Subject: A purifier that goes to where the air is bad

Hello,

We sell air purifiers under our own brand and have them made under contract. Most customers own one purifier and four rooms, so it is usually in the wrong room. We want a self-driving air purifier that goes to the bad air, cleans it and drives back to charge. On top it needs a 7 inch touch screen, readable standing half a metre away or from a sofa at two metres. In front we want two eyes of light that vanish when off. We plan 20,000 a year.

It lives in flats, with hard floors, short carpet, 3 mm floor joints, hair, children, and stairs that it must not fall down. Limits are 450 mm across, 950 mm tall and 16 kg. It should drive at 0.25 m/s or more, clean 300 m³/h, and do so for two hours parked away from its station. Its label will say 156 W, and it may not draw more.

It takes our ring cartridge: 260 mm outside, 180 mm inside, 220 mm tall, 1.2 kg. Customers change it without tools. No air may pass round it, germs must not grow in it, and the purifier must not run without it. It docks at our present station: 29.4 V, 4 A, contacts 55 and 80 mm above the floor, beacon at 103 mm.

Under IEC 60335-1 it must stand on a 10° incline. No opening toward the fan may be wider than 5.5 mm. The screen must bear a 100 N lean, and whatever moves must give way to a child's hand.

The shop price is 1,300 euros, so we can pay 450 euros ex works, tools apart. The maker is an appliance contractor with machining, press work, circuit assembly, moulding, printing and painting. Its suppliers cast, forge, extrude, sinter, blow-mould, thermoform, die-cut, coil springs and mould rubber.

Regards,
Product management

# The design

## What the brief comes down to

At 14 kg the robot weighs 137 N. Three cases size it:

- **Joint:** a 30 mm castor roller meeting a 3 mm step needs 0.75 of its load as push.
- **Incline:** with the centre of mass an estimated 0.29 m up, 10° gives 137 × sin 10° × 0.29 = 6.9 N m.
- **Lean:** 100 N on the screen goes through the head's pivot into the tower.

## Stacking a 260 mm filter inside 450 mm

| Question | Chosen | Rejected | Why |
|---|---|---|---|
| Fan position | above the filter | beside it | 260 + 210 mm of impeller is already 470 mm |
| | | below it | the outlet would have to climb past the filter through the incoming air |
| Drive | two wheels amidships, five castors | four driven omni-wheels | two more motors and drivers, against the cost aim |
| Wheel mounting | sprung arms | rigid axles | a joint under the castors would unload the tyres |
| Facing a person | the base turns | a second axis in the neck | another motor for what the wheels do already |
| Lidar | in a slot 128 to 161 mm up | on the head | it would tilt with the screen and look over low furniture |

Air enters the rear door, passes inward through the filter, rises through the fan and leaves by a ring grille under the head. The body is 405 mm across and its rim 682 mm high. The lidar cannot see astern, so six range sensors look to the front, sides and rear.

## Keeping grip without lifting the castors

Each gear case is a 72 mm trailing arm with 15 mm of wheel travel. The spring gives 1.39 N/mm × 14 mm = 19 N. Its lever makes that 19 × 94/72 = 25 N at the tyre, and the module's own weight brings it to about 30 N. The castors keep the other 77 N and hold the body level.

At a joint the rear castors are the worst: 40 N × 0.75 = 30 N of push, or 0.75 N m a wheel. The motor gives 0.9 N m at 140 rpm. A 20:48 spur stage makes that 2.2 N m at 58 rpm, which is 0.305 m/s. A tyre slips at about 30 × 0.8 × 0.05 = 1.2 N m, so grip is the limit.

The 8 mm axle runs in two 608 bearings, 25 mm apart, with the tyre 20.5 mm outside the outer one. If one wheel takes the whole weight, the axle sees 137 × 20.5 / 50.3 = 56 MPa, which is low beside the 190 MPa or more at which stainless steel 303 yields.

Four skids behind the rear castors, 7 mm above the floor, catch a robot that is pushed over backward.

## Sealing a filter that anyone can change

Foam gaskets on both ends are squeezed from 5 to 3.6 mm. A lever behind the door turns a ring of six ramps through 40° and lowers the seat by 6 mm. The gaskets take back 2.8 mm of that, and the cartridge slides out with about 3 mm to spare. A plunger that feels the cartridge and a reed switch at the door lie in series; either one cuts the fan. Ultraviolet LEDs shine into the filter's core.

## Moving 300 m³/h on a small power budget

The label's 156 W must also cover driving and computing, so the fan gets a 60 W motor: 0.22 N m at 2,000 rpm. At 300 m³/h the 144 mm throat passes air at 5.1 m/s. A mixed-flow impeller turns the air outward in little height, and its motor sits in the hub of the guide vanes above. The nine blades stand along the mould's pull, so the tool needs no slides.

## A head that gives way

A person standing at 0.5 m looks down at about 59°, which suits a screen tilted 31° from flat. The range is 0 to 35°, since a push on a steeper screen tips the robot more easily. From the sofa the screen is then seen about 45° off square.

The head needs at most 1 kg × 9.81 × 0.045 m = 0.44 N m. The worm motor and 20:54 gears offer 2.7 N m before losses, and the worm holds the head without power. A tolerance ring in the gear slips at 1 N m. If the 100 N lean lands on the screen's side edge, the nearer end of the shaft takes 50 × (1 + 76.5 / 47.5) = 131 N. At its 6 mm groove that is 131 × 24.4 / 21.2 = 151 MPa, below the steel's yield strength of at least 190 MPa. On the rim of the glass, 115 mm out, the same lean gives 197 MPa, so the shaft needs cold-drawn bar of at least 350 MPa.

## Materials and processes at 20,000 a year

| Pieces | Material | Process | What it asks of the shape |
|---|---|---|---|
| Shells, door, rim, skirt | ABS, painted | moulded | 3 mm main walls, draft, gates out of sight |
| Air ducts, grille, neck, speaker box, slot tray, sensor ports, filter seat | ABS | moulded | mostly open along one axis |
| Chassis, deck, gear cases and lids, wheel hubs, hoods | PA6-GF30 | moulded | ribs instead of thick walls |
| Roller cores | PA6 | moulded | parting line under the tread |
| Wheel gears, filter cam | acetal | moulded | filled from the centre |
| Impeller | PP-GF30 | moulded round a splined hub | blades along the pull |
| Head bowl and carrier; face panel and bezel | PC-ABS; PC | moulded | open toward the face |
| Light guide; lens | acrylic | moulded; laser-cut | hollow pins; flat |
| Posts, braces, bridge, forks, cheeks, battery clamp and cover | galvanised steel, 1.2 or 2 mm | progressive dies | constant thickness, clinch nuts |
| Pinions, tilt gear, impeller hub | steel | sintered | straight teeth, one pull |
| Axles, tilt shaft | stainless steel 303, cold-drawn for the shaft | turned, milled, ground | plain diameters |
| Tyres, treads | natural rubber | cured on their cores | crowned seats |
| Gaskets, pads; lens tape | foam; PET | die-cut | flat |
| Springs; charging contacts | spring steel; brass | coiled; headed | closed ends; round head |

Die-cast aluminium was the alternative for chassis and deck. Their plates alone hold about half a litre, so it would add some 0.7 kg, and the bearing seats would need machining.

## Bought units and wiring

Motors, lidar, cameras, sensors, screen, computer, dampers, bearings and the 227 Wh battery are bought. The drive board lies above the battery. One trunk cable leads to a junction board on the deck, where the fan unit, tilt drive and eyes plug in. The harness rises through two 24 mm holes, crosses to the fan's hub in two hollow vanes and enters the head with slack. Only leads with the same pins share a plug.

## Building and servicing from the floor up

1. Castors, wheel modules and drive board go on the chassis, then the skirt.
2. The loaded deck is held up on its leads' slack, plugged in and screwed down.
3. The filter lift, braces, fan unit and tilt drive follow.
4. The shells close round the tower; rim, grille, neck and head follow, then battery, filter and door.

The battery comes out through a floor cover with three screws. Two screws and a 6° turn free the display.

## Check against the brief

| Target | Verdict |
|---|---|
| 450 mm across, 950 mm tall | met: 405 mm, or 450 mm with the wider base, bumper included, and 826 mm at full tilt |
| 16 kg | met as modelled: about 14 kg, with 2 kg left for wider base, brakes and bumper |
| 0.25 m/s | met: 0.305 m/s |
| 3 mm joints | needs friction of 30 / 60 = 0.5 under the tyres, which dust may deny; joints, carpet and hair round rollers and axles to be tested |
| Stairs | front beams meet the floor 57 mm ahead of the rollers; a stop at 2.5 m/s² takes 19 mm; to be tested |
| 300 m³/h | to be tested; estimate 400, less what the ultraviolet board and the close finger guard cost: the guard's eleven rings cover a tenth of the throat more than seven would |
| Two hours parked | met by a new pack: 227 Wh × 0.9 / (60 + 27 W) = 2.3 h, with 27 W for computer, screen and sensors; worn to 80%, it lasts 1.9 h, so it must be larger or renewed sooner |
| 156 W | met: about 135 W in running; both wheels jammed at full fan would draw about 196 W, so the controller stops the fan while a wheel is jammed, which leaves 196 − 60 = 136 W; at a full pack's 29.4 V that is 153 W before the brakes' coils if the wheels still draw 4 A, and about 172 W if their current rises with the voltage, so the stall current must be capped too |
| Cartridge | fits, changed by hand; leakage and germs to be tested; the ultraviolet light reaches only the clean side, so how the dusty side stays free of germs must be worked out |
| No running without a filter | met: two switches in series |
| Station | met: contacts at 55 and 80 mm, receiver at 103 mm, 29.4 V for seven cells at 4.2 V; docking with the wider base and rear bumper to be tested |
| 10° incline | met against tipping, on the estimated centre of mass: sideways it shifts 84 mm toward an edge 109 mm away; missed for standing still when switched off: it may creep downhill, since shorted motors brake but do not hold; each needs a brake that closes without power and holds 137 × sin 10° × 0.05 = 1.2 N m at the wheel, since on a slant one tyre may hold most of the robot; to be checked are the brakes' room in the 28 mm between the motors, and the friction of 137 × sin 10° / 60 = 0.4 that the tyres then need |
| 5.5 mm openings | met: 4.8 mm at the grille, and the filter closes the way from the door; with it out the fan is off but may still coast, so the finger guard has eleven rings at 6 mm pitch, and its widest gap is 6 − 0.9 = 5.1 mm; seven rings at 9 mm would leave 8.1 mm |
| 100 N lean | shaft holds at the screen's edge, but needs the stronger bar for the glass's rim; cheeks, the moulded floor under them and the neck's stops to be tested; missed for a push that is level or square to the tilted screen, since about 22 N backward at the rim tips the robot over, and 137 × 109 / (710 × sin 35° − 109 × cos 35°) = 47 N square to the screen at full tilt, through the pivot 710 mm up; the base must widen to the allowed 450 mm, with the rear skids out at its edge and its fit at the station worked out. The head's tilt ends at 35° because at 45° a push square to the screen would tip even the wider base at 137 × 225 / (710 × sin 45° − 225 × cos 45°) = 90 N; at 35° the same sum gives 138 N, and at about 38°, where a head pushed past its clutch meets the neck, 119 N, less what the 7 mm of air under the skids costs, to be tested; at the screen's upper edge, 42 mm from the pivot, it is 137 × 225 / (260 + 42) = 102 N before that loss and about 94 N after it, so the neck must stop the head at 35°. Even at 16 kg a level push would tip it at 157 × 225 / 682 = 52 N, so we ask the buyer how hard a level push it must bear |
| Child's hand | about 8 N at the head's edge, but near 20 N for a finger deep under the bowl, so the controller backs the tilt motor off when the angle sensor shows that the head is blocked; to be tested; the lidar's turret, within reach in its slot, stops at 0.005 / 0.0165 = 0.3 N; missed by the drive, which has no bumper and can push with 2 × 1.2 / 0.05 = 48 N until its tyres slip, so the range sensors must stop it; to be tested; a bumper with switches, front and rear, must also stop the wheels at a touch, with gaps at the sensors and charging contacts so that the station does not press it |
| Screen from standing and sofa | to be tested, from the sofa at about 45° off square, since the tilt ends at 35° |
| Eyes that vanish | to be tested |
| 450 euros | not costed, which must be done before release; two drive motors, one head axis and an impeller tool without slides serve it |

The soft wheel springs are still an open question. The body rocks sideways at an estimated 5 N m, so on the incline it leans onto a damper's stop. At full droop a tyre keeps only about 11 N, or 9 N of grip, so the springs' rate and preload must be worked out again.

The model that follows doesn't have the wider base, the brakes, the bumper and the neck's stop at 35° named in the table, and these hold up its release; the rules for fan, wheel and tilt motors are software, due before the first sale.

design.py (build123d, millimetres) builds the pieces and their assembly, and ends with product, the parts list, where each made piece names the folder of its shop programs. Its other words: bodies: what moves as one, the first standing still; joins: how the copies of a body hold; joints: a tree, each at 0 in the pose drawn; stops: copies that meet at the end of a range; loops: pins that close a linkage; couples: gears, screws, belts and cables; followers: pushed along until they touch; rolls: how it runs on the floor; springs: their two ends; cables: drawn only; order: each copy with the way it comes from, and how far; show: about six seconds of the product at work; along: threaded on before the wire is fixed; yearly: how many are made in a year; spec: the ratings, loads, sizes and flows of such a product; drives: what moves each axis. Part 1 of 5:

FILE: design.py
"""Self-driving air purifier: two sprung drive wheels, a ring filter under a mixed-flow fan, and a tilting head with a screen."""

import math
from functools import cache

from build123d import *


# Skin. Shells, decks and ducts have their origin on the floor, on the robot's axis; azimuths count from the front.
WIDEST_R, WIDEST_Z, SIDE_ARC = 202.5, 312, 1300
SKIRT_Z, SLOT_Z, SHELL_Z, RIM_Z, TOP_Z = 21, 128, 161, 677, 682
RIM_R, FUNNEL_TOP_R, FUNNEL_FOOT_R = 152, 145, 123
FLARE_H, FLARE_BLEND, SLOT_CHAMFER = 4, 12, 0.8
WALL, THIN, RIB, SEAM, LAP = 3, 2.5, 1.8, 0.4, 3
LEDGE, LEDGE_DEPTH, RECESS_ROUND, PANEL_T, TONGUE_H = 4, 1.6, 0.25, 1.5, 2.5
DRAFT, FINE_DRAFT, SHUT_DRAFT = 1, 0.6, 4  # the last at openings where the halves of a mould shut on each other
ROOT, SEAT_ROOT, ROOT_SINK = 1, 0.6, 0.01  # radii at the roots of ribs and bosses, and in corners that another piece lies in; walls meet in half their thickness
SLOT_END_Y, SLOT_END_X, SLOT_BACK_Y, SLOT_BACK_X = -36, 166, -16, 162
FACE = [(129.5, 605.5, 13), (120.5, 653.5, 20)]  # right-hand corners of the face panel: x, z, radius
EYE_X, EYE_Z, EYE_PITCH_X, EYE_PITCH_Z, EYE_COLUMNS, EYE_ROWS, EYE_DOT = 43, 627, 7.6, 8, 3, 5, 6.4
BEZEL_W, BEZEL_H, BEZEL_Z, LENS_Z = 17, 20.5, 626.5, 624.5
BEZEL_FLANGE, BEZEL_PLAY = 0.9, 0.7  # the play clears the stub of the gate on the flange
PORT_D, PORT_Z, PORT_AZIMUTHS, PORT_DEPTH, PORT_CONE = 32.5, 83, (-90, -27, 27, 90), 13, 30
PORT_WINDOW, PORT_WINDOW_Z = 8, -9
POD_W, POD_L, POD_H, POD_Y, POD_SLOPE, POD_BLEND = 66, 46, 7, -160, 30, 6
LOW_WINDOW = [(16, -2), (4.5, 11), (4.5, 15, 2), (-4.5, 15, 2), (-4.5, 11), (-16, -2)]
TURRET_Y, TURRET_FOOT_D, TURRET_TOP_D, TURRET_H = -160, 24, 33, 11
DOOR_X, DOOR_TOP, DOOR_CORNER = 138, 452, 14
INTAKE_W, INTAKE_H, INTAKE_PITCH, INTAKE_COLUMNS, INTAKE_ROWS_Z = 4.6, 70, 9, 27, (219, 295, 371)
GRIP_W, GRIP_H, GRIP_Z, GRIP_DEPTH = 70, 24, 404, 24
HOOKS_Z, HOOK_T, HOOK_W, HOOK_L, HOOK_LEAD, HOOK_PLAY = range(190, 646, 65), 1.4, 5, 10, 2.5, 0.15  # along the side seams
CONTACT_D, CONTACT_H, CONTACT_L, CONTACT_NECK, CONTACTS_Z, SWITCH_Z, SWITCH_HOLE, SWITCH_SINK = 12, 2.4, 13, 1.5, (55, 80), 130, 20, 1.8
REAR_PORT_AZIMUTHS, RECEIVER_Z, RECEIVER_HOLE, RECEIVER_SINK, RECEIVER_L = (-153, 153), 103, 12, 1, 11
RECEIVER_FLAT, PORT_FLAT, PORT_FLAT_Z = 5, 13.7, -2  # flats that clock the sensors
BASE_VENT, BASE_VENTS_X, BASE_VENT_Z = (3.5, 24), range(20, 56, 7), 132  # behind the computer

# Thread-forming screws for plastics: diameter -> pilot, clearance hole, boss.
SMALL, MEDIUM, LARGE = 2.2, 2.9, 4.2
PILOT, CLEAR, BOSS = {SMALL: 1.75, MEDIUM: 2.3, LARGE: 3.35}, {SMALL: 2.6, MEDIUM: 3.3, LARGE: 4.7}, {SMALL: 5, MEDIUM: 6.2, LARGE: 8.6}
M3_CLEAR, M4_CLEAR, M5_CLEAR, STANDOFF_HOLE, CLINCH_HOLE, SLEEVE_D, SLEEVE_L = 3.4, 4.5, 5.3, 4.2, 5.4, 6, 8
SHEET, PLATE, PCB_T = 1.2, 2, 1.6

# Running gear.
TRACK, WHEEL_R, TYRE_W, TYRE_T, TREADS = 264, 50, 33, 6, 36
ARM_L, ARM_X, ARM_DROOP, ARM_BUMP = 72, 87, 6.4, 5.6
MODULE, PINION_TEETH, GEAR_TEETH, TILT_TEETH, GEAR_W, BACKLASH = 1, 20, 48, 54, 8, 0.16
CASE_H, CASE_GEAR_R, CASE_MOTOR_R, CASE_NOSE_R, GEAR_Z = 21, 29, 21, 7.5, 7.5
MOTOR_D, MOTOR_GEAR_L, MOTOR_CAN_L, MOTOR_BOSS, MOTOR_PCD, MOTOR_OUT = 36, 33, 40, 22, 28, 20
SHAFT_D, SHAFT_FLAT, SHOULDER_D, SHOULDER_CHAMFER, END_PLAY = 8, 7, 10, 0.3, 0.2
AXLE_FROM, AXLE_TO, AXLE_FLAT_FROM, CROSS_PIN_D, CROSS_PIN_L, CROSS_PIN_Z, AXLE_TAP = -4, 51.5, 36, 2.5, 16, 6.25, 10
BEARING_608, BEARING_6900 = (8, 12.5, 22, 7), (10, 13.8, 22, 6)  # bore, inner ring, outside, width
PRESS, SEAT_PRESS, HUB_PRESS, GLUE_GAP = 0.04, 0.1, 0.08, 0.04  # every bearing and bush lies between two shoulders, and its fit only centres it; seats in nylon stay as moulded
FORK_GAP, FORK_L, FORK_H, FORK_PITCH, PIVOT_D, NOSE_W = 26, 28, 33, 14, 6, 23.5
FORK_RIB, FORK_PLAY = (24, 2.4, 3.5), 0.05
STRUT_Y, STRUT_L, STRUT_OFFSET, EYE_W, EYE_BALL, STUD_D = 22, 80, 10, 5.8, 10.8, 8
SPRING_D, SPRING_WIRE, SPRING_COILS, SPRING_FREE, SPRING_SEAT, SPRING_FITTED = 16.6, 1.4, 8, 62, 14, 48  # 30 N on a tyre, so that the castors carry over half of the robot
FRONT_CASTOR_X, FRONT_CASTOR_Y, TRAIL, ROLLER_R, ROLLER_W = 61, -116, 7, 15, 15
REAR_CASTOR_X, REAR_CASTOR_Y, ROLLER_CORE_R, ROLLER_PIN_D, ROLLER_PIN_L = 75, 106, 12, 4, 24
PIN_HOLE, KNURL_D, KNURL_L, SWIVEL_SPACER_H = 4.05, 4.15, 4, 3
HOOD_TOP, HOOD_GAP, HOOD_CHEEK, ARCH_R, SWIVEL_Z, WELL_R, WELL_Z = 19, 8.3, 3, 16.5, 41, 29.5, 37
CONE_HOOD = [(0, 7), (17.5, 7, 3), (24.5, HOOD_TOP)]
DOME_HOOD = [(0, 8.5), (14, 8.5, 22), (25.7, HOOD_TOP)]
SLIT_X, SLIT_W, SLIT_TOP = 11.6, 1.6, 9.5

# Base.
CHASSIS_R, CHASSIS_Z, FLANGE_R = 165, SKIRT_Z + WALL, 160.5
FLOOR_Z, DECK_Z, DECK_R = CHASSIS_Z + WALL, SHELL_Z + WALL, 190
KEELS_X, KEELS_Y, KEEL_END_Y, KEEL_H = (-60, -30, 0, 30, 60), (-78, -52, -26), 66, 7
HEELS_X, HEEL = (-28, -17, 17, 28), [(145, CHASSIS_Z), (152, 7, 2), (157.2, 7, 2), (157.5, CHASSIS_Z)]  # skids that catch the robot when it is pushed over backward
CLIFF_R, CLIFF_AZIMUTHS, CLIFF_LEAN, CLIFF_STAND, CLIFF_WINDOW = 151, (-50, -11, 11, 50, 180, 127, -127), 30, 6, (11, 14)  # the front beams meet the floor 57 ahead of the rollers
BRIDGE_X, BRIDGE_FOOT_X, BRIDGE_W, BRIDGE_Y, BRIDGE_HOLE_D, DRIVER_HOLE = 63, 82, 58, 21, 30, 8
BATTERY_W, BATTERY_L, BATTERY_H, BATTERY_Y, BATTERY_PLAY = 74, 140, 64, 62, 0.8
HATCH = [(44, -21, 6), (44, 130, 6), (34, 143.5, 4)]  # right-hand corners of the battery cover
CLAMP_X, CLAMP_FOOT_X, CLAMP_W, CLAMP_Y, PAD_T, PAD_FITTED, STANDOFF_H = 39, 58, 66, 35, 3, 2, 8
PAD = (43, 60, 4)
CLAMP_Z = CHASSIS_Z + BATTERY_H + PAD_FITTED
BOARD_W, BOARD_L, BOARD_Y, BOARD_Z = 116, 100, 29, CLAMP_Z + STANDOFF_H
COMPUTER_W, COMPUTER_L, COMPUTER_Y, COMPUTER_Z, COMPUTER_HOLES = 100, 66, 116, 153, (90, 56)
SINK_W, SINK_H = 50, 20
TOF_PITCH, CAMERA_PITCH, CAMERA_T, LIDAR_PITCH, LIDAR_EAR_Z, REED_PITCH = 20, 28, 1.2, 52, 117.5, 16
SPEAKER_PITCH, SPEAKER_Z, AIR_PITCH, STRIKE_Y = 33, 171.5, 62, 182.5
COLLAR_R, SPEAKER_GASKET, SPEAKER_GASKET_FITTED, CARD_H = (18.2, 20.6), (20, 18, 1.5), 1.05, 1.2  # the loudspeaker's seal
BOX_R, BOX_H, BOX_FOOT = 18.7, 46, 2  # the closed box behind it
REED_OFFSET = 4.5  # the door's magnet faces one blade of the reed, so that its flux crosses the contact gap
JUNCTION_W, JUNCTION_L, JUNCTION_X, JUNCTION_Y, JUNCTION_STAND = 36, 50, 165, -9, 8

# The door's catches, from the catalogue
MAGNETIC_CATCH_L = 32  # housing length
MAGNETIC_CATCH_W = 13  # depth of the catch, poles included
MAGNETIC_CATCH_H = 13  # housing height
MAGNETIC_CATCH_BLOCK = 15  # length of the housing's middle
MAGNETIC_CATCH_EAR = 3  # thickness of the ears
MAGNETIC_CATCH_HX = 24  # screw slots, apart
MAGNETIC_CATCH_SLOT = 3.5  # slot width
MAGNETIC_CATCH_SLOT_L = 6  # slot length, along the door's travel
MAGNETIC_CATCH_PROUD = 0.8  # how far the poles stand out of the housing
MAGNETIC_CATCH_POLE = 9  # height over both poles
MAGNETIC_CATCH_SL = 30  # strike plate length
MAGNETIC_CATCH_SW = 12  # strike plate width
MAGNETIC_CATCH_ST = 1.2  # strike plate thickness
MAGNETIC_CATCH_SX = 21  # strike plate's screw holes, apart
MAGNETIC_CATCH_SHOLE = 3.4  # strike plate's screw hole

# The computer's fan and the cheeks' stays, from the catalogue
COOLER_S = 40  # side of the square frame
COOLER_T = 10  # depth of the frame
COOLER_P = 32  # pitch of the four screw holes
COOLER_HOLE = 3.5  # screw hole
COOLER_FL = 5  # thickness of each of the two flanges
COOLER_BORE = 37.4  # air duct's inner diameter
COOLER_HUB = 21  # rotor hub's diameter
COOLER_BLADES = 7  # blades
COOLER_ARMS = 3  # struts that hold the motor
COOLER_ARM = 2  # depth of the struts
COOLER_WIRE = 1.2  # lead's outer diameter
STAY_M = 3  # thread, major diameter
STAY_L = 40  # length
STAY_AF = 5.5  # width across flats
STAY_DEPTH = 8  # thread depth from each end; half of L where it runs right through

# Frame, filter and fan.
POST_W, POST_FLANGE, POST_TAB_W, POST_TAB_L, POST_HOLE_Y, POST_RELIEF, POST_Z, POST_TOP = 24, 16, 16, 17, 10, 10, 180, 530
BRACE_W, BRACE_FLANGE, BRACE_TAB_W, BRACE_TAB_L, BRACE_TIP, BRACE_HOLE_Y, BRACE_INSET = 20, 7, 14, 27, 7, 9, 20
FRONT_POST, REAR_POST, FRONT_SCREWS_Z, REAR_SCREWS_Z = (110, -130), (148, 80), (222, 398), (236, 480)
PILLAR_X, PILLAR_Y, GIRDER_SIDE = 110, 68, (124, 73)
DECK_RIBS, DECK_RIB_H, DECK_VENTS = (16, 32, 52, 130, 148, 168), 10, (20, 22.7, 25.4, 28.1)
GIRDER_T, GIRDER_X, GIRDERS_Y, GIRDER_END_Y = 2.4, 58, (-4, 47), 93  # the deck's tall ribs, which carry the posts to the bridge's legs
FILTER_OD, FILTER_ID, FILTER_H, PLEATS, GASKET_OD, GASKET_ID, GASKET_T, GASKET_FITTED = 260, 180, 220, 90, 228, 212, 5, 3.6
CAM_R, CAM_W, CAM_Z, CAM_SWING, CAM_SPOKES, CAM_BORE, RAMPS, LIFT, CREST = (GASKET_OD + GASKET_ID) / 4, 14, POST_Z + 0.5, 40, 6, 9, 6, 6, 0.4
LEVER_R, LEVER_W, LEVER_AZIMUTH, STOP_R = 166, 16, 180 - CAM_SWING / 2, 124
RAMP = [(-37 + 5 * k, (LIFT + CREST) * k / 6) for k in range(7)] + [(-4, LIFT), (3, LIFT)]  # degrees from the seat's foot when shut, and height; the crest keeps it shut
SEAT_R, SEAT_FOOT_H, SEAT_PIN_X, SEAT_PIN_Y, SEAT_COLLAR, SEAT_SLOT = 134, LIFT + 1, 140, 8, 10, 3
SEAT_Z = CAM_Z + THIN + LIFT + SEAT_FOOT_H + THIN
FILTER_Z = SEAT_Z + GASKET_FITTED
BELL_Z = FILTER_Z + FILTER_H + GASKET_FITTED
THROAT_R, THROAT_Z, BELL_STEP, BELL_SCREW_R, BELL_LAND_R, BELL_TAB_Y = 76, 440, 3.5, 92, 103, 180
LIP_R, THROAT_GASKET_T, THROAT_GASKET_FITTED = 72, 3, 2.1
GUARD_Z = THROAT_Z - THROAT_GASKET_FITTED
GUARD_RINGS, GUARD_SPOKES = 12, 8  # no gap in the guard is wider than 5.1
FEELER_Y, FEELER_STAND, FEELER_PITCH, FEELER_NOSE_D, PLUNGER_D, PLUNGER_PRESSED = -121, 6, 20, 7, 4, 4  # the switch that feels the filter
CASING_R, FLANGE_OUT_R = 140, 175
CASING = [(THROAT_R, THROAT_Z), (77, 462, 28), (138.5, 492, 30), (CASING_R, POST_TOP + THIN)]
IMPELLER_R, IMPELLER_Z, IMPELLER_H, BLADES, BLADE_FROM_R, BLADE_WRAP, BLADE_T, TIP_GAP = 105, 468, 47, 9, 46, 50, 2, 2.5
FAN_MOTOR_D, FAN_MOTOR_H, FAN_SPIGOT, FAN_PCD, FAN_OUT, FAN_FLAT_L, FAN_THREAD_L = 85, 38, 26, 64, 34, 18, 12
INSERT_R, SPLINE_R, SPLINES, HUB_LIP, HUB_RECESS_D = 7, 8, 12, 2, 11  # the impeller's steel hub
MOUNT_HOLE, MOUNT_OD, MOUNT_FLANGE, MOUNT_FITTED, FAN_TAP = 9, 13, 2.8, (SLEEVE_L - WALL) / 2, 9  # the fan motor's rubber mounts
CUP_VENT_D, COVER_VENTS, COVER_VENT = 14, 12, (22, 5)  # cooling air for the fan motor
FAN_Z, HUB_H = IMPELLER_Z + FAN_OUT, FAN_FLAT_L + HUB_LIP
CUP_Z = FAN_Z - MOUNT_FITTED
VANE_Z, VANE_TOP, HUB_R, VANES, VANE_T, VANE_SKEW, CHANNEL_W, CHANNEL_Z = POST_TOP + THIN, 562, 104, 20, 2.2, 20, 14, 546
GRILLE_Z, GRILLE_HUB_R, GRILLE_BAND_R, GRILLE_SLOT, GRILLE_RINGS, GRILLE_SPOKES, GRILLE_HOLE_R = 636, 60, 113, 4.8, 8, 12, 44.5
CRATER_R, CRATER_Z, COVER_BRIM_R, DUCT_R = 43, 597, 91, 126
CRATER_RIBS, CRATER_RIB_H = (5.5, 19), 20
BELL = [(THROAT_R, GUARD_Z), (THROAT_R + 0.3, BELL_Z + BELL_STEP, 8), (BELL_LAND_R - BELL_STEP, BELL_Z + BELL_STEP, 1), (BELL_LAND_R, BELL_Z, 3.5), (SEAT_R, BELL_Z)]
DISC = [(0, 0), (16, 0, 20), (IMPELLER_R, IMPELLER_H)]
COVER = [(0, CRATER_Z), (CRATER_R - 2, CRATER_Z, 2), (CRATER_R, GRILLE_Z, 3), (GRILLE_HUB_R - 1, GRILLE_Z, 3), (COVER_BRIM_R, VANE_TOP + THIN, 1), (HUB_R - 0.5, VANE_TOP + THIN)]
DUCT = [(CASING_R - 0.6, VANE_TOP - 3), (CASING_R - 0.9, VANE_TOP + 10, 20), (DUCT_R + 0.8, VANE_TOP + 36, 20), (DUCT_R, GRILLE_Z - THIN, 3), (GRILLE_BAND_R, GRILLE_Z - THIN)]

# Head. Its pieces have their origin on the tilt axis, with z toward the face.
HINGE_Z, TILT, TILT_MOST, FACE_H, HEAD_R, HEAD_EDGE, LENS_T, TAPE_T = 710, 32, 35, 60, 118, 1.8, 2, 0.4
BOWL = [(0, -18), (48, -18, 130), (94, -2, 70), (116.7, 28, 50), (HEAD_R, FACE_H)]
SCREEN_W, SCREEN_H, SCREEN_Y, HEAD_CAMERA_Y, WINDOW_W = 153, 92, -4, 89, 20
MIC_PITCH, MIC_Y, MIC_HOLE, BREATHER_Y, BREATHER_D = 33.5, -83, 1.5, -111, 3
LCD_W, LCD_H, LCD_T, WELL_FLOOR_Z, HEAD_BOARD_Z, HEAD_BOARD_W, HEAD_BOARD_L, HEAD_BOARD_Y = 165, 104, 4, 36, 48, 64, 64, -74
LCD_GLASS, LCD_BOND, LCD_PAD, LCD_PAD_T, LCD_PAD_FITTED = 0.6, 0.1, (8, 90, 2), 1.5, 1
TWIST, KEY_WASHER_D, KEY_WASHER_T, KEY_PLAY, HEAD_WELL_R = 6, 9, 0.8, 0.1, 3.4  # the display's bayonet
NECK_X, NECK_Y, NECK_WALL, NECK_FOOT_R, NECK_PLAY, NECK_WINDOW, BOWL_WINDOW = 38.5, 32, 2.2, 58, 1.5, (30, 26), (30, 38)
CHEEK_X, CHEEK_W, CHEEK_FOOT_X, CHEEK_TOP, TILT_BUSH_D = STAY_L / 2, 52, 2, HINGE_Z + 10, 10
STAY_Y, STAYS_Z = 21, (652, 698)  # four spacers join the cheeks into one frame
TILT_SHAFT_X, TILT_FLAT, TILT_SCREW_X, TILT_GEAR_X, CLIP_D, CLIP_T = 53, 6.5, 47.5, 25, 6, 0.7
CLIPS_X, FLATS_X, SLIP_RING_D = (-23.9, 23.1), (-23.9, 34), 9.5
WORM_HOLES, WORM_HOLE_D, TILT_SEAT_D = [(x, y) for x in (8, -25) for y in (-9, 9)], 11, TILT_BUSH_D - 0.03
GUIDE_Y, GUIDE_W, GUIDE_H, GUIDE_T, GUIDE_STAND, GUIDE_SCREW_X, FACE_CAMERA_Y, CABLE_WINDOW = -143, 112, 44, 2, 2, 26, -148, (24, 14)
GUIDE_PIN_D, GUIDE_BORE, GUIDE_ROOT = EYE_DOT - 0.6, 3.4, 0.8  # all thirty pins enter their holes at once
PLUGS, PLUG_Z = [(26, 20, 7), (32, 18, 9)], 300  # in-line plugs of the head's two cables; neither fits the other
UV_W, UV_L, UV_PITCH = 48, 36, 40

WHEEL_CENTRES = MODULE * (PINION_TEETH + GEAR_TEETH) / 2
TILT_CENTRES = MODULE * (PINION_TEETH + TILT_TEETH) / 2
WHEEL_Z = TRACK / 2 - ARM_X
SHOULDERS_Z, GEAR_TOP, GEAR_BORE = (WALL + END_PLAY, CASE_H), CASE_H - END_PLAY / 2, SHOULDER_D + 0.05
STRUT_X = ARM_X - STRUT_OFFSET
STROKE = [(ARM_L + STRUT_Y) * math.sin(math.radians(a)) for a in (-ARM_DROOP, ARM_BUMP)]
NOSE_Z = (CASE_H + THIN) / 2
FACE_FLOOR = LEDGE_DEPTH + THIN
CARRIER_Z = FACE_H - LENS_T - TAPE_T
LCD_Z = CARRIER_Z + TAPE_T - LCD_BOND - LCD_GLASS - LCD_T
POCKET_Z = LCD_Z - LCD_PAD_FITTED
SADDLE_Z = TILT_FLAT - SHAFT_D / 2

UP, HANG = (Align.CENTER, Align.CENTER, Align.MIN), (Align.CENTER, Align.CENTER, Align.MAX)
DOWN, FRONT, REAR, RIGHT, LEFT = Rot(180, 0, 0), Rot(90, 0, 0), Rot(-90, 0, 0), Rot(0, 90, 0), Rot(0, -90, 0)
SIDES = (1, -1)
FAR = 500


def slope(degrees):
    return math.tan(math.radians(degrees))


def polar(r, degrees):
    return r * math.cos(math.radians(degrees)), r * math.sin(math.radians(degrees))


def skin_r(z, depth=0):
    """Radius at height z of the surface that lies this deep under the skin."""
    return WIDEST_R - SIDE_ARC + math.sqrt((SIDE_ARC - depth) ** 2 - (z - WIDEST_Z) ** 2)


def skin_y(x, z, depth=0):
    return math.sqrt(skin_r(z, depth) ** 2 - x**2)


def around(azimuth, r, z):
    return Rot(0, 0, azimuth) * Pos(0, -r, z)


def on_skin(azimuth, z):
    """A place on the skin, with z along its normal and y upward."""
    return around(azimuth, skin_r(z), z) * Rot(90 - math.degrees(math.asin((z - WIDEST_Z) / SIDE_ARC)), 0, 0)


def pair(place, pitch):
    return [place * Pos(s * pitch / 2, 0, 0) for s in SIDES]


def four(place, pitch_x, pitch_y):
    return [place * Pos(s * pitch_x / 2, t * pitch_y / 2, 0) for t in SIDES for s in SIDES]


def ring(r, z, first=45, count=4):
    return [Pos(*polar(r, first + 360 * k / count), z) for k in range(count)]


def lifted(places, by):
    return [p * Pos(0, 0, by) for p in places]


def under(places, by):
    """Screws that go up through this much into each place."""
    return [p * Pos(0, 0, -by) * DOWN for p in places]


# Where things sit. A list of screw places gives the mouths of the bosses, with z pointing out of them.
ARMS = [Location(Plane((s * ARM_X, 0, WHEEL_R), (0, 1, 0), (s, 0, 0))) for s in SIDES]
FORKS = [Pos(s * (ARM_X + NOSE_Z), -ARM_L, FLOOR_Z) * Rot(0, 0, 90 - 90 * s) for s in SIDES]
STRUTS = [Pos(s * STRUT_X, STRUT_Y, WHEEL_R) for s in SIDES]
CONE_CASTORS = [Pos(s * FRONT_CASTOR_X, FRONT_CASTOR_Y, 0) for s in SIDES]
DOME_CASTORS = [Pos(0, FRONT_CASTOR_Y, 0), *(Pos(s * REAR_CASTOR_X, REAR_CASTOR_Y, 0) for s in SIDES)]
CASTORS = CONE_CASTORS + DOME_CASTORS
ROLLER = Pos(0, -TRAIL, ROLLER_R) * RIGHT
PORTS = [on_skin(a, PORT_Z) for a in PORT_AZIMUTHS + REAR_PORT_AZIMUTHS]
CONTACTS = [on_skin(180, z) for z in CONTACTS_Z]
SWITCH = on_skin(180, SWITCH_Z) * Pos(0, 0, -SWITCH_SINK)
RECEIVER = on_skin(180, RECEIVER_Z) * Pos(0, 0, -RECEIVER_SINK)
CLIFFS = [around(a, CLIFF_R, FLOOR_Z + CLIFF_STAND) for a in CLIFF_AZIMUTHS]
SKIRT_SCREWS = [around(a, 150, CHASSIS_Z) * DOWN for a in (-62, 62, -162, 162)]
PILLARS = pair(Pos(0, PILLAR_Y, SHELL_Z), 2 * PILLAR_X)
LID_SCREWS = [Pos(x, s * y, CASE_H) for x, y in ((22.5, 20), (-50.5, 16.5)) for s in SIDES]
MOTOR_SCREWS = [Pos(-WHEEL_CENTRES, 0, 0) * p for p in ring(MOTOR_PCD / 2, 0)]
FORK_SCREWS = [Pos(0, s * FORK_PITCH / 2, 0) for s in SIDES]
BRIDGE_FEET = four(Pos(0, BRIDGE_Y, FLOOR_Z), 149, 42)
BRIDGE_TOPS = four(Pos(0, BRIDGE_Y, SHELL_Z), 90, 36)
CLAMP_FEET = four(Pos(0, CLAMP_Y, FLOOR_Z), 100, 46)
STANDOFFS = four(Pos(0, CLAMP_Y, CLAMP_Z), 54, 48)
DRIVER_HOLES = lifted(STANDOFFS[2:], SHELL_Z - CLAMP_Z)
HATCH_SCREWS = [p * DOWN for p in (Pos(0, -15, CHASSIS_Z), *pair(Pos(0, 138, CHASSIS_Z), 48))]
TRAY_SCREWS = [p * DOWN for pitch in (192, 278) for p in pair(Pos(0, -5, SHELL_Z), pitch)]
LIDAR_SCREWS = pair(Pos(0, TURRET_Y, LIDAR_EAR_Z) * DOWN, LIDAR_PITCH)
COMPUTER = Pos(0, COMPUTER_Y, COMPUTER_Z) * Rot(0, 180, 0)
COOLER = COMPUTER * Pos(0, 0, SINK_H) * Rot(0, 0, -90)
LOW_CAMERA = Pos(0, POD_Y - 3, DECK_Z)
SPEAKER = around(66, 161, SPEAKER_Z)
SPEAKER_BOX = SPEAKER * Pos(0, 0, 0.8)
AIR_SENSOR = Pos(-158, -24, DECK_Z + 8) * Rot(0, 0, 90)
CATCHES = [Pos(0, STRIKE_Y, z) * Rot(0, 0, 180) for z in (DECK_Z, BELL_Z + THIN + 6)]
CATCH_SCREWS = [pair(c * Pos(0, (MAGNETIC_CATCH_W + MAGNETIC_CATCH_PROUD) / 2, 0), MAGNETIC_CATCH_HX) for c in CATCHES]
STRIKE_SCREWS = [p for c in CATCHES for p in pair(c * Pos(0, -MAGNETIC_CATCH_ST, MAGNETIC_CATCH_H / 2) * REAR, MAGNETIC_CATCH_SX)]
REED = Pos(40, BELL_TAB_Y - 5, BELL_Z + THIN + 6)
FEELER = Pos(0, FEELER_Y, BELL_Z + THIN + FEELER_STAND)
DOOR_MAGNET = Pos(REED.position.X + REED_OFFSET, STRIKE_Y, REED.position.Z + 4) * FRONT
HARNESS_HOLES, HARNESS_D, BUNDLE_R, PEG_R, PEG_Y, PEG_H = pair(Pos(0, 34, 0), 312), 24, 9.6, 2.5, 15, 9
GROMMET_HOLE, GROMMET_OD, GROMMET_T, UV_LEAD_D = 8, 12, 1.5, 2.5
GROMMET = Pos(BELL_SCREW_R - 1, 0, BELL_Z + BELL_STEP + GROMMET_T)
BOX_GROMMET = SPEAKER_BOX * Pos(0, 0, BOX_H)
UV_BOARD = Pos(0, 0, GUARD_Z - THIN) * Rot(0, 0, 90) * DOWN  # under the finger guard, facing down into the filter
UV_SCREWS = pair(UV_BOARD, UV_PITCH)
JUNCTION = Pos(JUNCTION_X, JUNCTION_Y, DECK_Z + JUNCTION_STAND)
JUNCTION_HOLES = [(-12 * s, 19.5 * s) for s in SIDES]
JUNCTION_SCREWS = [JUNCTION * Pos(x, y, 0) for x, y in JUNCTION_HOLES]
CAM_PIVOT = Pos(0, 0, CAM_Z + THIN + 0.3)
SEAT_PINS = pair(Pos(0, SEAT_PIN_Y, SEAT_Z + CREST + 0.6), 2 * SEAT_PIN_X)
SEAT_FEET = [Rot(0, 0, 360 * k / RAMPS) for k in range(RAMPS)]
POSTS = [Pos(s * x, y, POST_Z) * Rot(0, 0, turn) for (x, y), turn in ((FRONT_POST, 0), (REAR_POST, 180)) for s in SIDES]
POST_FEET = [p * Pos(0, POST_HOLE_Y, 0) for p in POSTS]
POST_HEADS = lifted(POST_FEET, POST_TOP - POST_Z)
BRACE_FEET = [Pos(s * (FRONT_POST[0] + POST_W / 2), FRONT_POST[1] + BRACE_HOLE_Y, POST_Z + BRACE_INSET) * Rot(0, s * 90, 0) for s in SIDES]
BRACE_HEADS = [Pos(s * (REAR_POST[0] + POST_W / 2), REAR_POST[1] - BRACE_HOLE_Y, POST_TOP - BRACE_INSET) * Rot(0, s * 90, 0) for s in SIDES]
BRACE_SPAN = BRACE_HEADS[0].position - BRACE_FEET[0].position
BRACE_RUN = math.hypot(BRACE_SPAN.Y, BRACE_SPAN.Z) - 2 * BRACE_TAB_L
BRACE_L, BRACE_KINK = math.hypot(BRACE_RUN, BRACE_SPAN.X), math.degrees(math.atan(BRACE_SPAN.X / BRACE_RUN))
BRACE_WAY = Vector(0, BRACE_SPAN.Y, BRACE_SPAN.Z).normalized()
BRACES = [Location(Plane(p.position + BRACE_WAY * BRACE_TAB_L, Vector(s, 0, 0).cross(BRACE_WAY), BRACE_WAY)) * Rot(-BRACE_KINK, 0, 0) for s, p in zip(SIDES, BRACE_FEET)]
FRONT_SCREWS = [Pos(s * FRONT_POST[0], FRONT_POST[1], z) * REAR for z in FRONT_SCREWS_Z for s in SIDES]
REAR_SCREWS = [Pos(s * REAR_POST[0], REAR_POST[1], z) * REAR for z in REAR_SCREWS_Z for s in SIDES]
BELL_SCREWS = [p * DOWN for p in ring(BELL_SCREW_R, BELL_Z + BELL_STEP + THIN)]
FAN_MOUNTS = ring(FAN_PCD / 2, CUP_Z)
COVER_SCREWS = ring(HUB_R - 9.5, VANE_TOP)
DUCT_SCREWS = ring(CASING_R + 9, VANE_TOP, first=63)
RIM_SCREWS = ring(GRILLE_BAND_R + 4.5, GRILLE_Z - THIN)
NECK_SCREWS = [Pos(*polar(51, a), GRILLE_Z) for a in (235, 305, 55, 125)]
CHEEKS = [Rot(0, 0, turn) for turn in (0, 180)]
CHEEK_SCREWS = [Pos(11.5, s * 12.5, CRATER_Z) for s in SIDES]
CHEEK_PEG, CHEEK_PEG_D = Pos(9, 0, CRATER_Z), 3
STAYS = [Pos(CHEEK_X, s * STAY_Y, z) * RIGHT for z in STAYS_Z for s in SIDES]
WORM = Location(Plane((CHEEK_X, 0, HINGE_Z - TILT_CENTRES), (0, 0, 1), (1, 0, 0)))
HEAD = Pos(0, 0, HINGE_Z) * Rot(TILT, 0, 0)
SADDLES = pair(Pos(0, 0, SADDLE_Z), 2 * TILT_SCREW_X)
KEY_PINS, CARRIER_SCREWS = (pair(Pos(0, s * 84, WELL_FLOOR_Z), 120) for s in (-1, 1))
KEY_TRAVEL = 2 * math.hypot(KEY_PINS[0].position.X, KEY_PINS[0].position.Y) * math.sin(math.radians(TWIST / 2))
KEYHOLES = [p * Rot(0, 0, math.degrees(math.atan2(p.position.Y, p.position.X)) - 90 - TWIST / 2) for p in KEY_PINS]  # x runs along the slot, toward its wide end
LCD_PADS = pair(Pos(0, SCREEN_Y, POCKET_Z), LCD_W - 15)
MICS = four(Pos(0, MIC_Y, 0), MIC_PITCH, MIC_PITCH)
HEAD_BOARD_SCREWS = pair(Pos(0, MIC_Y, HEAD_BOARD_Z) * DOWN, 55)
HEAD_CAMERA = Pos(0, HEAD_CAMERA_Y, HEAD_BOARD_Z)
FACE_CAMERA = Pos(0, FACE_CAMERA_Y, LENS_Z) * FRONT
GUIDE_SCREWS = pair(Pos(0, GUIDE_Y, EYE_Z) * REAR, 2 * GUIDE_SCREW_X)
DOTS = [(s * EYE_X + (i - (EYE_COLUMNS - 1) / 2) * EYE_PITCH_X, (j - (EYE_ROWS - 1) / 2) * EYE_PITCH_Z) for s in SIDES for i in range(EYE_COLUMNS) for j in range(EYE_ROWS)]

# Sections of the stamped pieces: x, z and bend radius along one face; the metal lies to the left of it.
FORK = [(-FORK_GAP / 2 - PLATE, FORK_H), (-FORK_GAP / 2 - PLATE, 0, 2 * PLATE), (FORK_GAP / 2 + PLATE, 0, 2 * PLATE), (FORK_GAP / 2 + PLATE, FORK_H)]
CHEEK = [(CHEEK_FOOT_X, CRATER_Z), (CHEEK_X + PLATE, CRATER_Z, 2 * PLATE), (CHEEK_X + PLATE, CHEEK_TOP)]


def hat(foot_x, x, top, t):
    right = [(x, top, t), (x, FLOOR_Z, 2 * t), (foot_x, FLOOR_Z)]
    return [(-p[0], *p[1:]) for p in right[::-1]] + right


BRIDGE = hat(BRIDGE_FOOT_X, BRIDGE_X - PLATE, SHELL_Z - PLATE, PLATE)
CLAMP = hat(CLAMP_FOOT_X, CLAMP_X, CLAMP_Z, SHEET)


# Outlines and features that many pieces share.
def outline(points):
    """A face through (x, y) or (x, y, corner radius)."""
    corners = []
    for a, b, c in zip([points[-1], *points], points, [*points[1:], points[0]]):
        here = Vector(b[:2])
        if len(b) < 3 or b[2] <= 0:
            corners.append([here])
            continue
        u, v = (Vector(a[:2]) - here).normalized(), (Vector(c[:2]) - here).normalized()
        half = math.radians(u.get_angle(v)) / 2
        reach = b[2] / math.tan(half)
        corners.append([here + u * reach, here + (u + v).normalized() * (b[2] / math.sin(half) - b[2]), here + v * reach])
    edges = []
    for this, following in zip(corners, [*corners[1:], corners[0]]):
        edges += [Edge.make_three_point_arc(*this)] if len(this) == 3 else []
        edges += [Edge.make_line(this[-1], following[0])] if (this[-1] - following[0]).length > 1e-6 else []
    return Face(Wire(edges))


def beside(points, by, closed=False):
    """The same line, moved to its left: into an outline that runs anticlockwise."""
    moved = []
    for k, p in enumerate(points):
        before, after = Vector(p[:2]) - Vector(points[k - 1][:2]), Vector(points[(k + 1) % len(points)][:2]) - Vector(p[:2])
        u = (before if closed or k else after).normalized()
        v = (after if closed or k < len(points) - 1 else before).normalized()
        q = Vector(p[:2]) + Vector(-u.Y - v.Y, u.X + v.X) * (by / (1 + u.dot(v)))
        moved.append((q.X, q.Y, p[2] - math.copysign(1, u.cross(v).Z) * by) if len(p) > 2 else (q.X, q.Y))
    return moved


def walled(points, t):
    return points + beside(points, t)[::-1]


def profile(points):
    return Plane.XZ * outline(points)


def rectangle(w, h, r=0):
    return [(x * w / 2, y * h / 2, r) if r else (x * w / 2, y * h / 2) for x, y in ((-1, -1), (1, -1), (1, 1), (-1, 1))]


def mirrored(right):
    return right + [(-p[0], *p[1:]) for p in right[::-1]]


def turned(points):
    return Solid.revolve(profile(points), 360, Axis.Z)


def drafted(points, height, angle=DRAFT):
    """A prism on an anticlockwise outline that narrows away from z = 0."""
    top = Pos(0, 0, height) * outline(beside(points, abs(height) * slope(angle), closed=True))
    return Solid.make_loft([outline(points).outer_wire(), top.outer_wire()], ruled=True)


def rib(length, height, t=RIB):
    return drafted(rectangle(length, t), height, FINE_DRAFT)


def flank(top, foot, side, radius=ROOT):
    """One side of a wall's section, from its top down into the face that it stands on, with a radius at the root toward that side."""
    (x, z), into = foot, math.copysign(ROOT_SINK, foot[1] - top[1])
    toe = x + side * (radius + 0.05)
    return [top, (x, z + into, radius), (toe, z + into), (toe, z + 30 * into)]


def standing(a, b, z, top, lean, radius=ROOT):
    """The section of a wall from a to b that stands on the face at z; each side leans in by so much."""
    return flank((a + lean, top), (a, z), -1, radius)[::-1] + flank((b - lean, top), (b, z), 1, radius)


def stud(line):
    """Turned from a line that is closed along the axis."""
    return turned([(0, line[0][1]), *line, (0, line[-1][1])])


def rooted_rib(length, height, t=RIB):
    section = outline(standing(-t / 2, t / 2, 0, height, abs(height) * slope(FINE_DRAFT), t / 2))
    return Solid.extrude(Plane.YZ.offset(-length / 2) * section, (length, 0, 0))


def rooted(body):
    """A body that stands on z = 0, with a radius all round its root."""
    foot = body.faces().sort_by(Axis.Z)[0]
    whole = body.fuse(Solid.extrude(Face(foot.outer_wire().offset_2d(ROOT + 0.05)), (0, 0, -0.3)))
    return Pos(0, 0, -ROOT_SINK) * whole.fillet(ROOT, min(whole.faces().filter_by_position(Axis.Z, -0.1, 0.1), key=lambda face: face.area).inner_wires()[0].edges())


def girder(a, b):
    """One of the deck's tall ribs, from a to b in plan."""
    a, b = Vector(a), Vector(b)
    return Plane((a + b) / 2 + Vector(0, 0, DECK_Z), b - a, (0, 0, 1)).location * rooted_rib((b - a).length, POST_Z - DECK_Z, GIRDER_T)


def boss(screw, height, root=0):
    top, foot = (BOSS[screw] / 2, 0), (BOSS[screw] / 2 + height * slope(FINE_DRAFT), -height)
    return stud(flank(top, foot, 1, root) if root else [top, foot])


def pilot(screw, depth):
    r = PILOT[screw] / 2
    return turned([(0, 0), (r + 0.3, 0), (r, -0.3), (r - depth * slope(FINE_DRAFT), -depth), (0, -depth)])


def screw_bosses(places, screw, height, depth=None, root=0):
    """Adds cored bosses to the piece being built."""
    with Locations(*places):
        add(boss(screw, height, root))
        add(pilot(screw, depth or height + 1), mode=Mode.SUBTRACT)


def inside_corners(part):
    """The edges at which two faces meet in a sharp hollow."""
    sides = {}
    for face in part.faces():
        for edge in face.edges():
            sides.setdefault(edge, []).append((face.normal_at(edge @ 0.5), edge % 0.5))
    return [edge for edge, ((normal, way), *other) in sides.items() if other and normal.cross(other[0][0]).dot(way) < -0.3]


def holes(places, d, reach=WALL + 1):
    """Cuts holes that run this far to both sides of each place."""
    with Locations(*places):
        Cylinder(d / 2, 2 * reach, mode=Mode.SUBTRACT)


def tie_pegs(z):
    """Adds the pegs that the harness is tied to, beside its holes."""
    with Locations(*[p * Pos(0, PEG_Y, z) for p in HARNESS_HOLES]):
        Cone(PEG_R, PEG_R - PEG_H * slope(FINE_DRAFT), PEG_H, align=UP)


@cache
def skin(z0, z1, outer=0, inner=None, seam=45):
    """The barrel from z0 to z1 between two depths under the skin; solid without the second."""
    arcs = [Edge.make_three_point_arc(*[(skin_r(z, d), 0, z) for z in (z0, (z0 + z1) / 2, z1)]) for d in (outer, inner) if d is not None]
    a, b = arcs[0], arcs[1] if inner is not None else Edge.make_line((0, 0, z0), (0, 0, z1))
    section = Face(Wire([a, Edge.make_line(a @ 1, b @ 1), b, Edge.make_line(b @ 0, a @ 0)]))
    return Solid.revolve(section.rotate(Axis.Z, seam), 360, Axis.Z)


def through(points, side):
    """A prism on an outline in x and z, from the middle plane to the front (-1) or the rear (1)."""
    return Solid.extrude(profile(points), (0, side * FAR, 0))


def slab(y0, y1):
    return Solid.make_box(2 * FAR, y1 - y0, 2 * FAR, Plane((-FAR, y0, 0)))


def d_bore(d, flat):
    """A round hole with a flat toward +x."""
    x = flat - d / 2
    y = math.sqrt((d / 2) ** 2 - x**2)
    return Face(Wire([Edge.make_three_point_arc((x, y), (-d / 2, 0), (x, -y)), Edge.make_line((x, -y), (x, y))]))


def teeth(count):
    """Involute teeth of 20 degrees, one of them on +x."""
    pitch = MODULE * count / 2
    base, root, tip = pitch * math.cos(math.radians(20)), pitch - 1.25 * MODULE, pitch + MODULE
    involute = lambda r: math.tan(math.acos(min(base / r, 1))) - math.acos(min(base / r, 1))
    half = lambda r: math.degrees((math.pi * MODULE - BACKLASH) / 4 / pitch + involute(pitch) - involute(r))
    step, edges = 360 / count, []
    for k in range(count):
        flanks = [[polar(r, k * step + s * half(r)) for r in (max(base, root), pitch, tip)] for s in (-1, 1)]
        feet = [polar(root, k * step + s * half(root)) for s in (-1, 1)]
        edges += [Edge.make_three_point_arc(*f) for f in flanks] + [Edge.make_line(flanks[0][2], flanks[1][2])]
        edges += [Edge.make_line(foot, f[0]) for foot, f in zip(feet, flanks) if base > root]
        edges.append(Edge.make_line(feet[1], polar(root, (k + 1) * step - half(root))))
    return Face(Wire(edges))


def hull(circles):
    """The outline round circles (x, radius) that lie along x."""
    lean = [math.degrees(math.acos((a[1] - b[1]) / (b[0] - a[0]))) for a, b in zip(circles, circles[1:])]
    on = lambda c, angle: Vector(c[0], 0) + Vector(polar(c[1], angle))
    edges = [Edge.make_three_point_arc(on(circles[0], lean[0]), on(circles[0], 180), on(circles[0], -lean[0]))]
    edges.append(Edge.make_three_point_arc(on(circles[-1], lean[-1]), on(circles[-1], 0), on(circles[-1], -lean[-1])))
    for s in SIDES:
        edges += [Edge.make_line(on(a, s * t), on(b, s * t)) for a, b, t in zip(circles, circles[1:], lean)]
        edges += [Edge.make_three_point_arc(on(c, s * t), on(c, s * (t + u) / 2), on(c, s * u)) for c, t, u in zip(circles[1:], lean, lean[1:])]
    return Wire(edges)


def hull_prism(circles, z0, z1, inset=0):
    """A drafted prism on a hull that narrows from z0 to z1."""
    wires = [Pos(0, 0, z) * hull([(x, r - inset - abs(z - z0) * slope(DRAFT)) for x, r in circles]) for z in (z0, z1)]
    return Solid.make_loft(wires, ruled=True)


# The skin.
def shell_blank(seam):
    """The whole barrel, with the cove that flares out to the rim, and the tongue that the rim holds."""
    wall = skin(SHELL_Z, RIM_Z + TONGUE_H, 0, WALL, seam)
    foot, waist = RIM_Z - 2.5 * FLARE_H, RIM_Z - FLARE_H
    cove = [(skin_r(foot, 0.3), foot), (skin_r(waist), waist, FLARE_BLEND), (RIM_R - 0.1, RIM_Z), (skin_r(RIM_Z, 1), RIM_Z), (skin_r(foot, 1), foot)]
    return wall.fuse(Rot(0, 0, seam) * turned(cove)).cut(skin(RIM_Z, TOP_Z, -3, LEDGE_DEPTH, seam))


def face_outline(inset=0):
    return beside(mirrored(FACE), inset, closed=True)


def door_outline(inset=0):
    return beside(mirrored([(DOOR_X, SLOT_Z), (DOOR_X, DOOR_TOP, DOOR_CORNER)]), inset, closed=True)


def seam_hook(z, side):
    """It reaches behind the rear shell's edge, draws it in, and holds it against the front shell's lip."""
    inside, back, root = skin_r(z, WALL), skin_r(z, WALL) - HOOK_W, 60
    plan = [(back - (root + HOOK_L) * slope(DRAFT), -root), (inside + 1, -root), (inside + 1, 2), (inside - HOOK_PLAY, 2), (inside - HOOK_LEAD, HOOK_L), (back, HOOK_L)]
    blade = Pos(0, HOOK_L, z) * FRONT * drafted(rectangle(FAR, HOOK_T), root + HOOK_L, -FINE_DRAFT)
    blade &= Solid.extrude(Pos(0, 0, z - WALL) * outline([(side * x, y) for x, y in plan]), (0, 0, 2 * WALL))
    lap = skin(SLOT_Z, TOP_Z, 0, WALL + HOOK_PLAY, 90) & slab(-LAP - SEAM, FAR)
    return (blade & skin(SLOT_Z, TOP_Z, 0.8 * WALL, seam=90)).cut(lap)

def face_recess():
    """The edge of its floor is rounded, so that the mould has no knife edge where the skin turns away."""
    room = (skin(POST_TOP, RIM_Z, -1, LEDGE_DEPTH, 90) & through(face_outline(-SEAM), -1)).solid()
    return room.fillet(RECESS_ROUND, room.faces().filter_by(GeomType.REVOLUTION).sort_by(Axis.Y)[-1].edges())


def make_front_shell():
    """The floor of the face's recess masks the eyes, so that each dot glows by itself."""
    with BuildPart() as shell:
        add(shell_blank(90))
        add(slab(-SEAM / 2, FAR), mode=Mode.SUBTRACT)
        add(skin(SLOT_Z, TOP_Z, LEDGE_DEPTH - SEAM / 2, 2 * WALL, 90) & slab(-LAP - SEAM, 1), mode=Mode.SUBTRACT)  # rebate for the rear shell's lap
        add([seam_hook(z, s) for z in HOOKS_Z for s in SIDES])
        add(skin(POST_TOP, RIM_Z, WALL / 2, FACE_FLOOR, 90) & through(face_outline(-RIB), -1))
        add(face_recess(), mode=Mode.SUBTRACT)
        add(through(bezel_outline(BEZEL_FLANGE + BEZEL_PLAY), -1), mode=Mode.SUBTRACT)
        holes([Pos(x, -skin_y(x, EYE_Z + z), EYE_Z + z) * FRONT for x, z in DOTS], EYE_DOT, 3 * WALL)
        for places, screw, depth in ((FRONT_SCREWS, LARGE, WALL), (GUIDE_SCREWS, MEDIUM, FACE_FLOOR), (pair(FACE_CAMERA * DOWN, CAMERA_PITCH), SMALL, FACE_FLOOR)):
            for place in places:
                x, y, z = place.position
                add(place * boss(screw, 2 * TYRE_W) & skin(SLOT_Z, TOP_Z, depth - WALL / 2, seam=90))
                add(place * pilot(screw, skin_y(x, z, depth) + y - 0.5), mode=Mode.SUBTRACT)
    return shell.part


def screw_well(wall):
    """The tube that a rear screw sinks into; with no wall, the room in it."""
    r, depth = 4.7 + wall, 70
    return turned([(0, THIN - wall), (r, THIN - wall), (r + depth * slope(FINE_DRAFT), depth), (0, depth)])


def make_rear_shell():
    with BuildPart() as shell:
        add(shell_blank(-90))
        add(slab(-FAR, -LAP), mode=Mode.SUBTRACT)
        add(skin(SLOT_Z, TOP_Z, -3, LEDGE_DEPTH + SEAM / 4, -90) & slab(-2 * LAP, SEAM / 2), mode=Mode.SUBTRACT)
        add(skin(SLOT_Z + 1, POST_TOP, -1, LEDGE_DEPTH, -90) & through(door_outline(-SEAM), 1), mode=Mode.SUBTRACT)
        add(through(door_outline(LEDGE), 1), mode=Mode.SUBTRACT)
        for place in REAR_SCREWS:
            add((place * screw_well(THIN) & skin(SLOT_Z, TOP_Z, WALL / 2, seam=-90)))
        with Locations(*REAR_SCREWS):
            add(screw_well(0), mode=Mode.SUBTRACT)
        holes(REAR_SCREWS, M4_CLEAR)
    return shell.part


def grip(wall):
    """The room in the door's finger pocket; with a wall, the pocket. It is open below, where the fingers hook behind the door."""
    x, low, high, depth = GRIP_W / 2 + wall, -GRIP_H / 2 + (1 if wall else 0), GRIP_H / 2 + wall, GRIP_DEPTH + wall
    corners = [(-x, low), (x, low), (x, high, 5 + wall), (-x, high, 5 + wall)]
    room = drafted(corners, depth + 2, SHUT_DRAFT)
    return Pos(0, skin_r(GRIP_Z) + 2, GRIP_Z) * FRONT * room.fillet(THIN / 2 + wall, room.faces().sort_by(Axis.Z)[-1].edges().sort_by(Axis.Y)[1:])


def make_filter_door():
    with BuildPart() as door:
        add(skin(SHELL_Z, POST_TOP, 0, WALL, -90) & through(door_outline(), 1))
        add(grip(THIN) & skin(SLOT_Z, POST_TOP, WALL / 2, seam=-90))
        fillet(ShapeList(inside_corners(door.part)).sort_by(Axis.Z)[1:], THIN / 2)
        add(skin(SLOT_Z + 9, POST_TOP + 1, PANEL_T, 2 * WALL, -90).cut(through(door_outline(LEDGE + SEAM), 1)), mode=Mode.SUBTRACT)
        with BuildPart(mode=Mode.PRIVATE) as slot:
            with BuildSketch(Plane.XY.offset(-3 * WALL)):
                SlotOverall(INTAKE_H, INTAKE_W + 6 * WALL * slope(DRAFT), rotation=90)
            extrude(amount=6 * WALL, taper=DRAFT)
        columns = [(k - (INTAKE_COLUMNS - 1) / 2) * INTAKE_PITCH for k in range(INTAKE_COLUMNS)]
        with Locations(*[Pos(x, skin_y(x, z), z) * REAR for x in columns for z in INTAKE_ROWS_Z if z + INTAKE_H < GRIP_Z or abs(x) > GRIP_W / 2 + INTAKE_PITCH / 2]):
            add(slot.part, mode=Mode.SUBTRACT)
        add(grip(0), mode=Mode.SUBTRACT)
        for place in STRIKE_SCREWS:
            x, y, z = place.position
            screw_bosses([place], MEDIUM, skin_y(x, z, WALL / 2) - y, skin_y(x, z, WALL) - y + 0.3)
        x, y, z = DOOR_MAGNET.position
        depth = skin_y(x, z, WALL) - y
        with Locations(DOOR_MAGNET):
            add(turned([(3.4, 0), (4.8, 0), (5, -depth - 1.8), (0, -depth - 1.8), (0, -depth), (2.2, -depth), (2.4, -3), (3.06, -3), (3.1, -0.4)]))
    return door.part


def make_top_rim():
    groove_in, groove_out, groove_top = skin_r(RIM_Z + TONGUE_H, WALL) - 0.2, skin_r(RIM_Z, LEDGE_DEPTH) + 0.3, RIM_Z + TONGUE_H + 0.3
    foot, edge = GRILLE_Z - THIN, RIM_Z + 0.3
    with BuildPart() as rim:
        lip = [(groove_in, groove_top - 1), (groove_in, groove_top, SEAT_ROOT), (groove_out, groove_top, ROOT), (groove_out, edge), (RIM_R, edge), (RIM_R - 0.1, TOP_Z, 1.5)]
        funnel = [(FUNNEL_TOP_R, TOP_Z, 3), (FUNNEL_FOOT_R, GRILLE_Z, SEAT_ROOT), (GRILLE_BAND_R, GRILLE_Z), (GRILLE_BAND_R, foot), (FUNNEL_FOOT_R + 1.6, foot)]
        revolve(profile(lip + funnel), Axis.Z)
        holes(RIM_SCREWS, CLEAR[MEDIUM], WALL)
    return rim.part


def bezel_outline(grow=0):
    return [(x, z + BEZEL_Z, r) for x, z, r in rectangle(BEZEL_W + 2 * grow, BEZEL_H + 2 * grow, BEZEL_W / 2 + grow)]


def make_face_panel():
    """Closed, smoked and matt: the eyes glow through it."""
    with BuildPart() as panel:
        add(skin(POST_TOP, RIM_Z, 0, PANEL_T, 90) & through(face_outline(), -1))
        add(through(bezel_outline(), -1), mode=Mode.SUBTRACT)
    return panel.part


def make_camera_bezel():
    floor, mouth = FACE_CAMERA_Y - 9.5, -skin_r(BEZEL_Z) - WALL
    with BuildPart() as bezel:
        add(skin(POST_TOP, RIM_Z, 0, 2.8, 90) & through(bezel_outline(-0.2), -1))
        add(skin(POST_TOP, RIM_Z, PANEL_T + 0.05, 3.1, 90) & through(bezel_outline(BEZEL_FLANGE), -1))  # flange that is stuck behind the panel
        cup = Pos(0, mouth, 0) * FRONT * drafted(bezel_outline(0.4), mouth - floor - PANEL_T, 4)
        add(cup & skin(POST_TOP, RIM_Z, 2, seam=90))
        add(Pos(0, mouth, 0) * FRONT * drafted(bezel_outline(-1), mouth - floor, 6), mode=Mode.SUBTRACT)
        holes([Pos(0, floor, LENS_Z) * FRONT], 10.4, PANEL_T + 0.2)
    return bezel.part


def make_light_guide():
    r, bore, length = GUIDE_PIN_D / 2, GUIDE_BORE / 2, 26
    with BuildPart() as guide:
        with Locations(*[Pos(x, GUIDE_Y, EYE_Z + z) * FRONT for x, z in DOTS]):
            add(stud(flank((r - length * slope(FINE_DRAFT), length), (r, 0), 1, GUIDE_ROOT)))
        add(skin(POST_TOP, RIM_Z, PANEL_T + 0.3, seam=90), mode=Mode.INTERSECT)
        with BuildSketch(Plane.XZ.offset(-GUIDE_Y)):
            with Locations((0, EYE_Z)):
                RectangleRounded(GUIDE_W, GUIDE_H, 3)
                RectangleRounded(*CABLE_WINDOW, 3, mode=Mode.SUBTRACT)
        extrude(amount=-GUIDE_T)
        with Locations(*lifted(GUIDE_SCREWS, GUIDE_T)):
            Cylinder(BOSS[MEDIUM] / 2 + 0.5, GUIDE_STAND, align=UP)
        holes(GUIDE_SCREWS, CLEAR[MEDIUM], 2 * WALL)
        depths = [skin_y(x, EYE_Z + z, PANEL_T + THIN) + GUIDE_Y + GUIDE_T for x, z in DOTS]  # each LED shines up a hollow pin
        add([Pos(x, GUIDE_Y + GUIDE_T, EYE_Z + z) * FRONT * stud([(bore, 0), (bore - h * slope(FINE_DRAFT), h, GUIDE_ROOT)]) for (x, z), h in zip(DOTS, depths)], mode=Mode.SUBTRACT)
    return guide.part


def slot_room(grow=0):
    """All that lies in front of the slot's back wall."""
    plan = mirrored([(FAR / 2, -FAR / 2), (FAR / 2, SLOT_END_Y), (SLOT_END_X, SLOT_END_Y, 3), (SLOT_BACK_X, SLOT_BACK_Y, 8)])
    height = SHELL_Z - SLOT_Z
    top = Pos(0, 0, SHELL_Z + 1) * drafted(beside(plan, -grow - height * slope(DRAFT), closed=True), -height - 1 - grow)
    return top


def slot_chamfer():
    """What is taken off the skirt's edge along the slot."""
    z = SLOT_Z - THIN - 0.2
    r = skin_r(z)
    return Rot(0, 0, 90) * turned([(r - SLOT_CHAMFER - 1, z + 1), (r + 1, z - SLOT_CHAMFER - 1), (r + 1, z + 1)]) & slab(-FAR, SLOT_END_Y + THIN)


def port_key(play=0):
    """A step at the bottom of each port's seat, under the port's rim; a flat on the port's back lies against it."""
    return Pos(0, play - PORT_FLAT - 5, PORT_FLAT_Z + play) * drafted(rectangle(PORT_D, 10), -2 * WALL, -2 * DRAFT)


def port_seat():
    return turned([(0, -2 * WALL), (port_r(-2 * WALL), -2 * WALL), (port_r(1), 1), (0, 1)]).cut(port_key())


def receiver_flat(play=0):
    return RECEIVER * Pos(RECEIVER_FLAT - play + 5, 0, 0) * drafted(rectangle(10, 2 * RECEIVER_HOLE), -2 * RECEIVER_L, 0)


def rear_holes():
    """For the contacts, the dock receiver and the switch: level, and a little taller than wide, since the wall leans."""
    places = [(c * Pos(0, 0, -WALL / 2), M4_CLEAR, 0.6) for c in CONTACTS] + [(SWITCH * Pos(0, 0, (SWITCH_SINK - WALL) / 2), SWITCH_HOLE, 0.2)]
    places.append((RECEIVER * Pos(0, 0, (RECEIVER_SINK - WALL) / 2), RECEIVER_HOLE, 0.3))
    cutters = [Pos(p.position) * REAR * Pos(0, 0, -2 * WALL) * drafted(rectangle(d, d + more, d / 2 - 0.01), 4 * WALL, 0) for p, d, more in places]
    return [*cutters[:-1], cutters[-1].cut(receiver_flat())]
